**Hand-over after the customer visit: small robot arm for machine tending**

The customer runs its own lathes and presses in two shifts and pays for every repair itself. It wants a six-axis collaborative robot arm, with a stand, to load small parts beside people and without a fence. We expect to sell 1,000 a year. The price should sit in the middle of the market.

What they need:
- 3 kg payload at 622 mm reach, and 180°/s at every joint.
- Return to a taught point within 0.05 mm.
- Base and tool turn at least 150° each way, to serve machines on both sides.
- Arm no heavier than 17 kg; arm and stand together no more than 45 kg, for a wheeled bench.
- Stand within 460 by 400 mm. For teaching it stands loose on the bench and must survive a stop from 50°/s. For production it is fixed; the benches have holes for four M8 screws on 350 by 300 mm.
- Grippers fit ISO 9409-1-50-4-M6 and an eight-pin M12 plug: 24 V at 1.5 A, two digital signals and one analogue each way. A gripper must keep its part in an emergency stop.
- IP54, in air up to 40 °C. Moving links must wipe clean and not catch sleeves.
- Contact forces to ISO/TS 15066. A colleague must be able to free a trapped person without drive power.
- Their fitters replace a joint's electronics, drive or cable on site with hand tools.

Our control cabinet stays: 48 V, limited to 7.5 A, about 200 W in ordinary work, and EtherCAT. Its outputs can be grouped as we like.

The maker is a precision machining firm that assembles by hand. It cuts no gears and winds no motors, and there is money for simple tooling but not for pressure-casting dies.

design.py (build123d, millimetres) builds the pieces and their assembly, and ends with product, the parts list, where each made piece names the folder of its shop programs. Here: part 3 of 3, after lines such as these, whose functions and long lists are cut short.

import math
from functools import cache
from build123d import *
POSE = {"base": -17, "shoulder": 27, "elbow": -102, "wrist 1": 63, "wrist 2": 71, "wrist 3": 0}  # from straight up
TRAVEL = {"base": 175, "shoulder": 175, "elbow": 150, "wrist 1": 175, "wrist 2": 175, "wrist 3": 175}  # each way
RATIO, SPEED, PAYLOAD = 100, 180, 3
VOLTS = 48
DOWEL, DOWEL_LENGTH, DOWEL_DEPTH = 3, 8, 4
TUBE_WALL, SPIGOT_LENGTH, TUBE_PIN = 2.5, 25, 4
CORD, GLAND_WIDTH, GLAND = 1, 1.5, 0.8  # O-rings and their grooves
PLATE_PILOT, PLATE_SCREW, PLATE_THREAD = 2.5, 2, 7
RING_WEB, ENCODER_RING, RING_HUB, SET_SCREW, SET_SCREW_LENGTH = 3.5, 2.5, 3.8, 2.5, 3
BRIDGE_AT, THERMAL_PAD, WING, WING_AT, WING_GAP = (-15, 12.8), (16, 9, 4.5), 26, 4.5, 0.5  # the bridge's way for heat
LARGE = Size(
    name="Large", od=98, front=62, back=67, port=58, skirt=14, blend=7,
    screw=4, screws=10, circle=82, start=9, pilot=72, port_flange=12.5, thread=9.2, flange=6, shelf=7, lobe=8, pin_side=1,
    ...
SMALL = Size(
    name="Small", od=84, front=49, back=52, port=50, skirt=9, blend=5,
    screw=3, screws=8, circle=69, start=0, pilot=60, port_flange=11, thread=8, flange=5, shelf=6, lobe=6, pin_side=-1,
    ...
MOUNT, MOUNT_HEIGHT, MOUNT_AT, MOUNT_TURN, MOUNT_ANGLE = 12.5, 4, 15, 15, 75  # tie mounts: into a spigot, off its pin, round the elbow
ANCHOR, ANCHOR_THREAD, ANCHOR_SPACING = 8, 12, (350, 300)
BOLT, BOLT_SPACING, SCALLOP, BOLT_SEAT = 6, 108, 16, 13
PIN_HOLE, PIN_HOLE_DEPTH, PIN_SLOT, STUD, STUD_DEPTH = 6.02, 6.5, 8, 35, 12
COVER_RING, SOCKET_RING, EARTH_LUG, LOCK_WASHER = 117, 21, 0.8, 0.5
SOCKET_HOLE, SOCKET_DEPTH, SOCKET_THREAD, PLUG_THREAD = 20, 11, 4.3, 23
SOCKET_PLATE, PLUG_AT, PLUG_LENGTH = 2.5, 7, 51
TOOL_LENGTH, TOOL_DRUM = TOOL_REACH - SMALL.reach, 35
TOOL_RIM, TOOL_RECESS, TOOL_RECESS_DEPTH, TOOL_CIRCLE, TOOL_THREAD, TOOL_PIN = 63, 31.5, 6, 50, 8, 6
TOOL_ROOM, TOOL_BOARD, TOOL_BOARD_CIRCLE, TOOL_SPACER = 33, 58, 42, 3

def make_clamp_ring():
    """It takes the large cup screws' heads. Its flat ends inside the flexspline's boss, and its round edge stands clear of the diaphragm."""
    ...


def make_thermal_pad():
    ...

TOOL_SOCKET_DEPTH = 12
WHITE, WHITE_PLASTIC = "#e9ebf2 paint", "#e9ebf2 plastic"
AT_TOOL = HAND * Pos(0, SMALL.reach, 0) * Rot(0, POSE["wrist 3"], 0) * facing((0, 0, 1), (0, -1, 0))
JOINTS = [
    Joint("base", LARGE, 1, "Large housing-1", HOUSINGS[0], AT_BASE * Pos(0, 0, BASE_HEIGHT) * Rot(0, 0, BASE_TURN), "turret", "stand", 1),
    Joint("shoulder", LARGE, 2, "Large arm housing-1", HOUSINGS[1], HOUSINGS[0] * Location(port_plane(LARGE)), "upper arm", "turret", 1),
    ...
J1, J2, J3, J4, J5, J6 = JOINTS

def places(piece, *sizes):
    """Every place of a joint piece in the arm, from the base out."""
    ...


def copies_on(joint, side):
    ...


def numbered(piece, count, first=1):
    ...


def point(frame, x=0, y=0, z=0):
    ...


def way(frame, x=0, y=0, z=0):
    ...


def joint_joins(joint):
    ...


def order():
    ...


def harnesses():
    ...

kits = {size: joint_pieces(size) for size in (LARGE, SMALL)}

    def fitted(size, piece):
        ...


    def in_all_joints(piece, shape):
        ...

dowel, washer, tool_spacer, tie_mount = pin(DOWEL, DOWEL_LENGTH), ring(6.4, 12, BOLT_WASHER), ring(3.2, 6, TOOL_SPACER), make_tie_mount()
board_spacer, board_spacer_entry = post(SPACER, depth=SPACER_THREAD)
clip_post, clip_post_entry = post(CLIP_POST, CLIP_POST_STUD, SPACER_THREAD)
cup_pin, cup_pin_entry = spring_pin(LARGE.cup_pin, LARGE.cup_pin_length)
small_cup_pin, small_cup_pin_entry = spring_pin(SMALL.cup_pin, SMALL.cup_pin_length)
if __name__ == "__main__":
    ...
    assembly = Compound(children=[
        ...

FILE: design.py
        *in_all_joints("Thermal pad", make_thermal_pad()),  # Thermal pad
        *in_all_joints("Case dowel", dowel),  # Case dowel
        *in_all_joints("Flange dowel", dowel),  # Flange dowel
        *in_all_joints("Cup pin", cup_pin),  # Cup pin
        *in_all_joints("Clamp ring", make_clamp_ring()),  # Clamp ring
        J1.housing * kits[LARGE]["housing"][0],  # Large housing-1
        *[joint.housing * kits[LARGE]["arm housing"][0] for joint in (J2, J3)],  # Large arm housing
        *fitted(LARGE, "cap"),  # Large cap
        *fitted(LARGE, "seam ring"),  # Large seam ring
        *fitted(LARGE, "sliding ring"),  # Large sliding ring
        *fitted(LARGE, "output flange"),  # Large output flange
        *fitted(LARGE, "wire tube"),  # Large wire tube
        *fitted(LARGE, "gear case"),  # Large gear case
        *fitted(LARGE, "motor cartridge"),  # Large motor cartridge
        *fitted(LARGE, "rotor shaft"),  # Large rotor shaft
        *fitted(LARGE, "brake plate"),  # Large brake plate
        *fitted(LARGE, "encoder hub"),  # Large encoder hub
        *fitted(LARGE, "wire plate"),  # Large wire plate
        *fitted(LARGE, "drive board"),  # Large drive board
        *fitted(LARGE, "roller inner ring"),  # Large roller inner ring
        *fitted(LARGE, "roller outer ring"),  # Large roller outer ring
        *fitted(LARGE, "flexspline"),  # Large flexspline
        *fitted(LARGE, "circular spline"),  # Large circular spline
        *fitted(LARGE, "wave generator"),  # Large wave generator
        *fitted(LARGE, "stator"),  # Large stator
        *fitted(LARGE, "rotor"),  # Large rotor
        *fitted(LARGE, "shaft seal"),  # Large shaft seal
        *fitted(LARGE, "bearing inner ring"),  # Large bearing inner ring
        *fitted(LARGE, "bearing outer ring"),  # Large bearing outer ring
        *fitted(LARGE, "wave washer"),  # Large wave washer
        *fitted(LARGE, "brake body"),  # Large brake body
        *fitted(LARGE, "brake disc"),  # Large brake disc
        *fitted(LARGE, "tube bearing inner ring"),  # Large tube bearing inner ring
        *fitted(LARGE, "tube bearing outer ring"),  # Large tube bearing outer ring
        *fitted(LARGE, "motor encoder ring"),  # Large motor encoder ring
        *fitted(LARGE, "output encoder ring"),  # Large output encoder ring
        *fitted(LARGE, "encoder reader"),  # Large encoder reader
        *fitted(LARGE, "post"),  # Large post
        *fitted(LARGE, "reader post"),  # Large reader post
        *fitted(LARGE, "reader dowel"),  # Large reader dowel
        *fitted(LARGE, "gap filler"),  # Large gap filler
        *fitted(LARGE, "tube seal"),  # Large tube seal
        *fitted(LARGE, "grommet"),  # Large grommet
        *fitted(LARGE, "lead grommet"),  # Large lead grommet
        *fitted(LARGE, "cable bush"),  # Large cable bush
        *fitted(LARGE, "cap O-ring"),  # Large cap O-ring
        *fitted(LARGE, "flange O-ring"),  # Large flange O-ring
        *fitted(LARGE, "drive pin"),  # Large drive pin
        *fitted(LARGE, "coupling screw"),  # Large coupling screw
        *fitted(LARGE, "housing screw"),  # Large housing screw
        *fitted(LARGE, "flange screw"),  # Large flange screw
        *fitted(LARGE, "cup screw"),  # Large cup screw
        *fitted(LARGE, "case screw"),  # Large case screw
        *fitted(LARGE, "brake screw"),  # Large brake screw
        J4.housing * kits[SMALL]["arm housing"][0],  # Small arm housing-1
        *[joint.housing * kits[SMALL]["housing"][0] for joint in (J5, J6)],  # Small housing
        *fitted(SMALL, "cap"),  # Small cap
        *fitted(SMALL, "seam ring"),  # Small seam ring
        *fitted(SMALL, "sliding ring"),  # Small sliding ring
        *fitted(SMALL, "output flange"),  # Small output flange
        *fitted(SMALL, "wire tube"),  # Small wire tube
        *fitted(SMALL, "gear case"),  # Small gear case
        *fitted(SMALL, "motor cartridge"),  # Small motor cartridge
        *fitted(SMALL, "rotor shaft"),  # Small rotor shaft
        *fitted(SMALL, "brake plate"),  # Small brake plate
        *fitted(SMALL, "encoder hub"),  # Small encoder hub
        *fitted(SMALL, "wire plate"),  # Small wire plate
        *fitted(SMALL, "drive board"),  # Small drive board
        *fitted(SMALL, "roller inner ring"),  # Small roller inner ring
        *fitted(SMALL, "roller outer ring"),  # Small roller outer ring
        *fitted(SMALL, "flexspline"),  # Small flexspline
        *fitted(SMALL, "circular spline"),  # Small circular spline
        *fitted(SMALL, "wave generator"),  # Small wave generator
        *fitted(SMALL, "stator"),  # Small stator
        *fitted(SMALL, "rotor"),  # Small rotor
        *fitted(SMALL, "shaft seal"),  # Small shaft seal
        *fitted(SMALL, "bearing inner ring"),  # Small bearing inner ring
        *fitted(SMALL, "bearing outer ring"),  # Small bearing outer ring
        *fitted(SMALL, "wave washer"),  # Small wave washer
        *fitted(SMALL, "brake body"),  # Small brake body
        *fitted(SMALL, "brake disc"),  # Small brake disc
        *fitted(SMALL, "tube bearing inner ring"),  # Small tube bearing inner ring
        *fitted(SMALL, "tube bearing outer ring"),  # Small tube bearing outer ring
        *fitted(SMALL, "motor encoder ring"),  # Small motor encoder ring
        *fitted(SMALL, "output encoder ring"),  # Small output encoder ring
        *fitted(SMALL, "encoder reader"),  # Small encoder reader
        *fitted(SMALL, "post"),  # Small post
        *fitted(SMALL, "reader post"),  # Small reader post
        *fitted(SMALL, "reader dowel"),  # Small reader dowel
        *fitted(SMALL, "gap filler"),  # Small gap filler
        *fitted(SMALL, "tube seal"),  # Small tube seal
        *fitted(SMALL, "grommet"),  # Small grommet
        *fitted(SMALL, "lead grommet"),  # Small lead grommet
        *fitted(SMALL, "cable bush"),  # Small cable bush
        *fitted(SMALL, "cap O-ring"),  # Small cap O-ring
        *fitted(SMALL, "flange O-ring"),  # Small flange O-ring
        *fitted(SMALL, "drive pin"),  # Small drive pin
        *[place * small_cup_pin for place in places("cup pin", SMALL)],  # Small cup pin
        *fitted(SMALL, "coupling screw"),  # Small coupling screw
        *fitted(SMALL, "housing screw"),  # Small housing screw
        *fitted(SMALL, "flange screw"),  # Small flange screw
        *fitted(SMALL, "cup screw"),  # Small cup screw
        *fitted(SMALL, "case screw"),  # Small case screw
        *fitted(SMALL, "brake screw"),  # Small brake screw
    ])

    plug = "circular cable plug M23, 9 pins, 48 V 15 A, IP54, with bend relief"
    pieces = {
        "Stand plate": {"material": "mild steel S235", "finish": "black paint"},
        "Base": {"material": "aluminium A356", "finish": WHITE},
        "Base cover": {"material": "aluminium 5052-H32", "finish": "aluminium"},
        "Upper arm tube": {"material": "aluminium 6061-T6", "finish": WHITE},
        "Elbow": {"material": "aluminium A356", "finish": WHITE},
        "Forearm tube": {"material": "aluminium 6061-T6", "finish": WHITE},
        "Tool end": {"material": "aluminium 6061-T6", "finish": "aluminium"},
        "Tool board": {"material": "FR4", "finish": "green plastic"},
        "Clamp ring": {"material": "alloy steel 42CrMo4", "finish": "steel"},
        "Cup pin": cup_pin_entry,
        "Small cup pin": small_cup_pin_entry,
        "Plug sleeve": {"bought": plug, "finish": "black rubber", "material": "rubber CR", "grams": 1},

        "Base socket": {"bought": "circular flange socket M23, 9 pins, 48 V 15 A, IP54, with tie bar", "finish": "chrome", "grams": 35,
                        "threads": [{"male": True, "d": PLUG_THREAD, "pitch": 1, "from": [0, 0, PLUG_AT - 3], "to": [0, 0, PLUG_AT + 7]}]},
        "Base plug": {"bought": plug, "finish": "chrome", "grams": 60,
                      "threads": [{"male": False, "d": PLUG_THREAD, "pitch": 1, "from": [0, 0, 0], "to": [0, 0, 7]}]},
        "Tool socket": {"bought": "M12 panel socket, 8 pins, A-coded, with leads", "finish": "chrome", "grams": 12,
                        "threads": [{"male": True, "d": 12, "pitch": 1, "from": [0, 0, 0], "to": [0, 0, -TOOL_SOCKET_DEPTH]}]},
        "Cover screw": {"bought": "ISO10642 M3x8"},
        "Plate screw": {"bought": f"ISO4762 M{PLATE_SCREW}x10"},
        "Base pin": {"bought": "ISO2338 6x14"},
        "Base washer": {"bought": "ISO7089 M6", "finish": "stainless steel"},
        "Base stud": {"bought": f"ROD M{BOLT}x{STUD}", "finish": "stainless steel"},
        "Base nut": {"bought": f"ISO4032 M{BOLT}", "finish": "stainless steel"},
        "Black base bolt": {"bought": "ISO4762 M6x25", "finish": "blackened steel"},
        "Cover O-ring": {"bought": f"ORING {COVER_RING}x{CORD}"},
        "Socket O-ring": {"bought": f"ORING {SOCKET_RING}x{CORD}"},
        "Earth washer": {"bought": "toothed lock washer DIN 6797 M4", "finish": "zinc steel", "grams": 0.1},  # lies on the earth wire's ring lug
        "Earth screw": {"bought": "ISO4762 M4x8"},
        "Socket screw": {"bought": "ISO4762 M2.5x6", "finish": "stainless steel"},
        "Tool board screw": {"bought": "ISO4762 M3x10"},
        **{name: {"bought": "ISO7380 M3x5"} for name in ("Board screw", "Reader screw", "Clip screw")},
        **{name: {"bought": f"ISO4026 M{SET_SCREW}x{SET_SCREW_LENGTH}"} for name in ("Motor ring screw", "Output ring screw")},
        "Thermal pad": {"bought": "thermal pad {}x{}x{}, 6 W/mK".format(*THERMAL_PAD), "finish": "blue rubber", "material": "silicone", "grams": 2},
        "Clip post": clip_post_entry,
        "Cable clip": {"bought": "nylon P-clip for a 3 mm cable, M3", "finish": "white plastic", "material": "PA6", "grams": 0.3},
        "Tie mount": {"bought": f"adhesive cable tie mount {MOUNT}x{MOUNT}", "finish": "white plastic", "material": "PA6", "grams": 0.5},
        "Tool spacer": {"bought": f"brass spacer 3.2x6x{TOOL_SPACER}", "finish": "brass", "grams": 0.5},
        "Board spacer": board_spacer_entry,
        "Tube pin": {"bought": f"ISO2338 {TUBE_PIN}x{DOWEL_LENGTH}"},
        **{name: {"bought": f"ISO2338 {DOWEL}x{DOWEL_LENGTH}"} for name in ("Case dowel", "Flange dowel")},
        **{f"{size.name} {piece}": entry for size, kit in kits.items() for piece, (_, entry) in kit.items()},
    }
    for name, entry in pieces.items():
        if "bought" not in entry:
            entry["folder"] = name.lower().replace(" ", "_")

    bodies = {
        "stand": ["Stand plate-1", "Base-1"],
        "turret": [],
        "upper arm": ["Upper arm tube-1", *numbered("Tube pin", 2), *numbered("Tie mount", 2)],
        "forearm": ["Elbow-1", "Forearm tube-1", *numbered("Tube pin", 2, 3), *numbered("Tie mount", 2, 3)],
        "wrist": [],
        "hand": [],
        "tool": ["Tool end-1", "Tool board-1", "Tool socket-1", *numbered("Tool spacer", 3), *numbered("Tool board screw", 2),
                 "Clip post-1", "Cable clip-1", "Clip screw-1"],
    }
    links, hinges, couples = list(bodies), [], []
    for joint, parent, child in zip(JOINTS, links, links[1:]):
        name, rotor = joint.name, f"{joint.name} rotor"
        bodies[joint.housing_body] += [joint.casting, *copies_on(joint, "housing")]
        bodies[joint.output_body] += copies_on(joint, "output")
        bodies[rotor] = copies_on(joint, "rotor")
        axis = {"type": "hinge", "at": point(joint.drive, z=joint.size.at_cup), "axis": way(joint.drive, z=joint.sense)}
        hinges += [{"name": name, "on": parent, "moves": child, "range": [-TRAVEL[name] - POSE[name], TRAVEL[name] - POSE[name]], **axis},
                   {"name": rotor, "on": joint.housing_body, "moves": rotor, **axis}]
        couples.append({"follows": rotor, "drive": name, "ratio": -RATIO if joint.housing_body == parent else RATIO,
                        "between": [joint.copy("wave generator"), joint.copy("flexspline")], "unit": True})

    flange_seats = ["Base-1", J1.casting, "Elbow-1", J5.casting, J6.casting, "Tool end-1"]
    tube_ends = [("Upper arm tube-1", J2.casting), ("Upper arm tube-1", J3.casting), ("Forearm tube-1", "Elbow-1"), ("Forearm tube-1", J4.casting)]
    product = {
        "name": "Six-axis collaborative robot arm, 3 kg",
        "yearly": 1000,
        "pieces": pieces,
        "bodies": bodies,
        "joins": [
            *(join for joint in JOINTS for join in joint_joins(joint)),
            *([name, seat, "press"] for name, seat in zip(numbered("Flange dowel", 6), flange_seats)),
            *([name, casting, "press"] for name, (_, casting) in zip(numbered("Tube pin", 4), tube_ends)),
            *([name, "Stand plate-1", "press"] for name in numbered("Base pin", 2)),
            *([tube, casting, "glue"] for tube, casting in tube_ends),
            *([name, casting, "glue"] for name, (_, casting) in zip(numbered("Tie mount", 4), tube_ends)),
        ],
        "joints": hinges,
        "couples": couples,
        "drives": [{"joint": joint.name, "by": [joint.copy("stator"), joint.copy("rotor")], "rated": joint.size.rated,
                    "peak": joint.size.peak, "speed": SPEED, "brake": True} for joint in JOINTS],
        "tools": [{"on": "Tool end-1", "at": point(AT_TOOL, z=-TOOL_LENGTH), "payload_kg": PAYLOAD}],
        "carries": [{"on": ["Tool end-1"], "newtons": 10 * PAYLOAD}],
        "harnesses": harnesses(),
        "order": order(),
        "show": [
            {"move": {"base": 35, "shoulder": -47, "elbow": 17, "wrist 1": -48, "wrist 2": 19}, "seconds": 1.2},
            {"move": {"shoulder": -65, "elbow": 2, "wrist 1": -15}, "seconds": 0.7},
            {"move": {"shoulder": -47, "elbow": 17, "wrist 1": -48}, "seconds": 0.7},
            {"move": {"base": 180, "wrist 3": 120}, "seconds": 1.3},
            {"move": {"shoulder": -65, "elbow": 2, "wrist 1": -15}, "seconds": 0.7},
            {"move": {"shoulder": -47, "elbow": 17, "wrist 1": -48}, "seconds": 0.6},
            {"move": dict.fromkeys(POSE, 0), "seconds": 1.7},
        ],
        "spec": {"grams": 15000 + 23100,
                 "volts": VOLTS, "watts": 200, "ip": 54, "mates": [["Tool end-1", f"PCD {TOOL_CIRCLE}"], ["Stand plate-1", f"M{ANCHOR}"]]},
    }
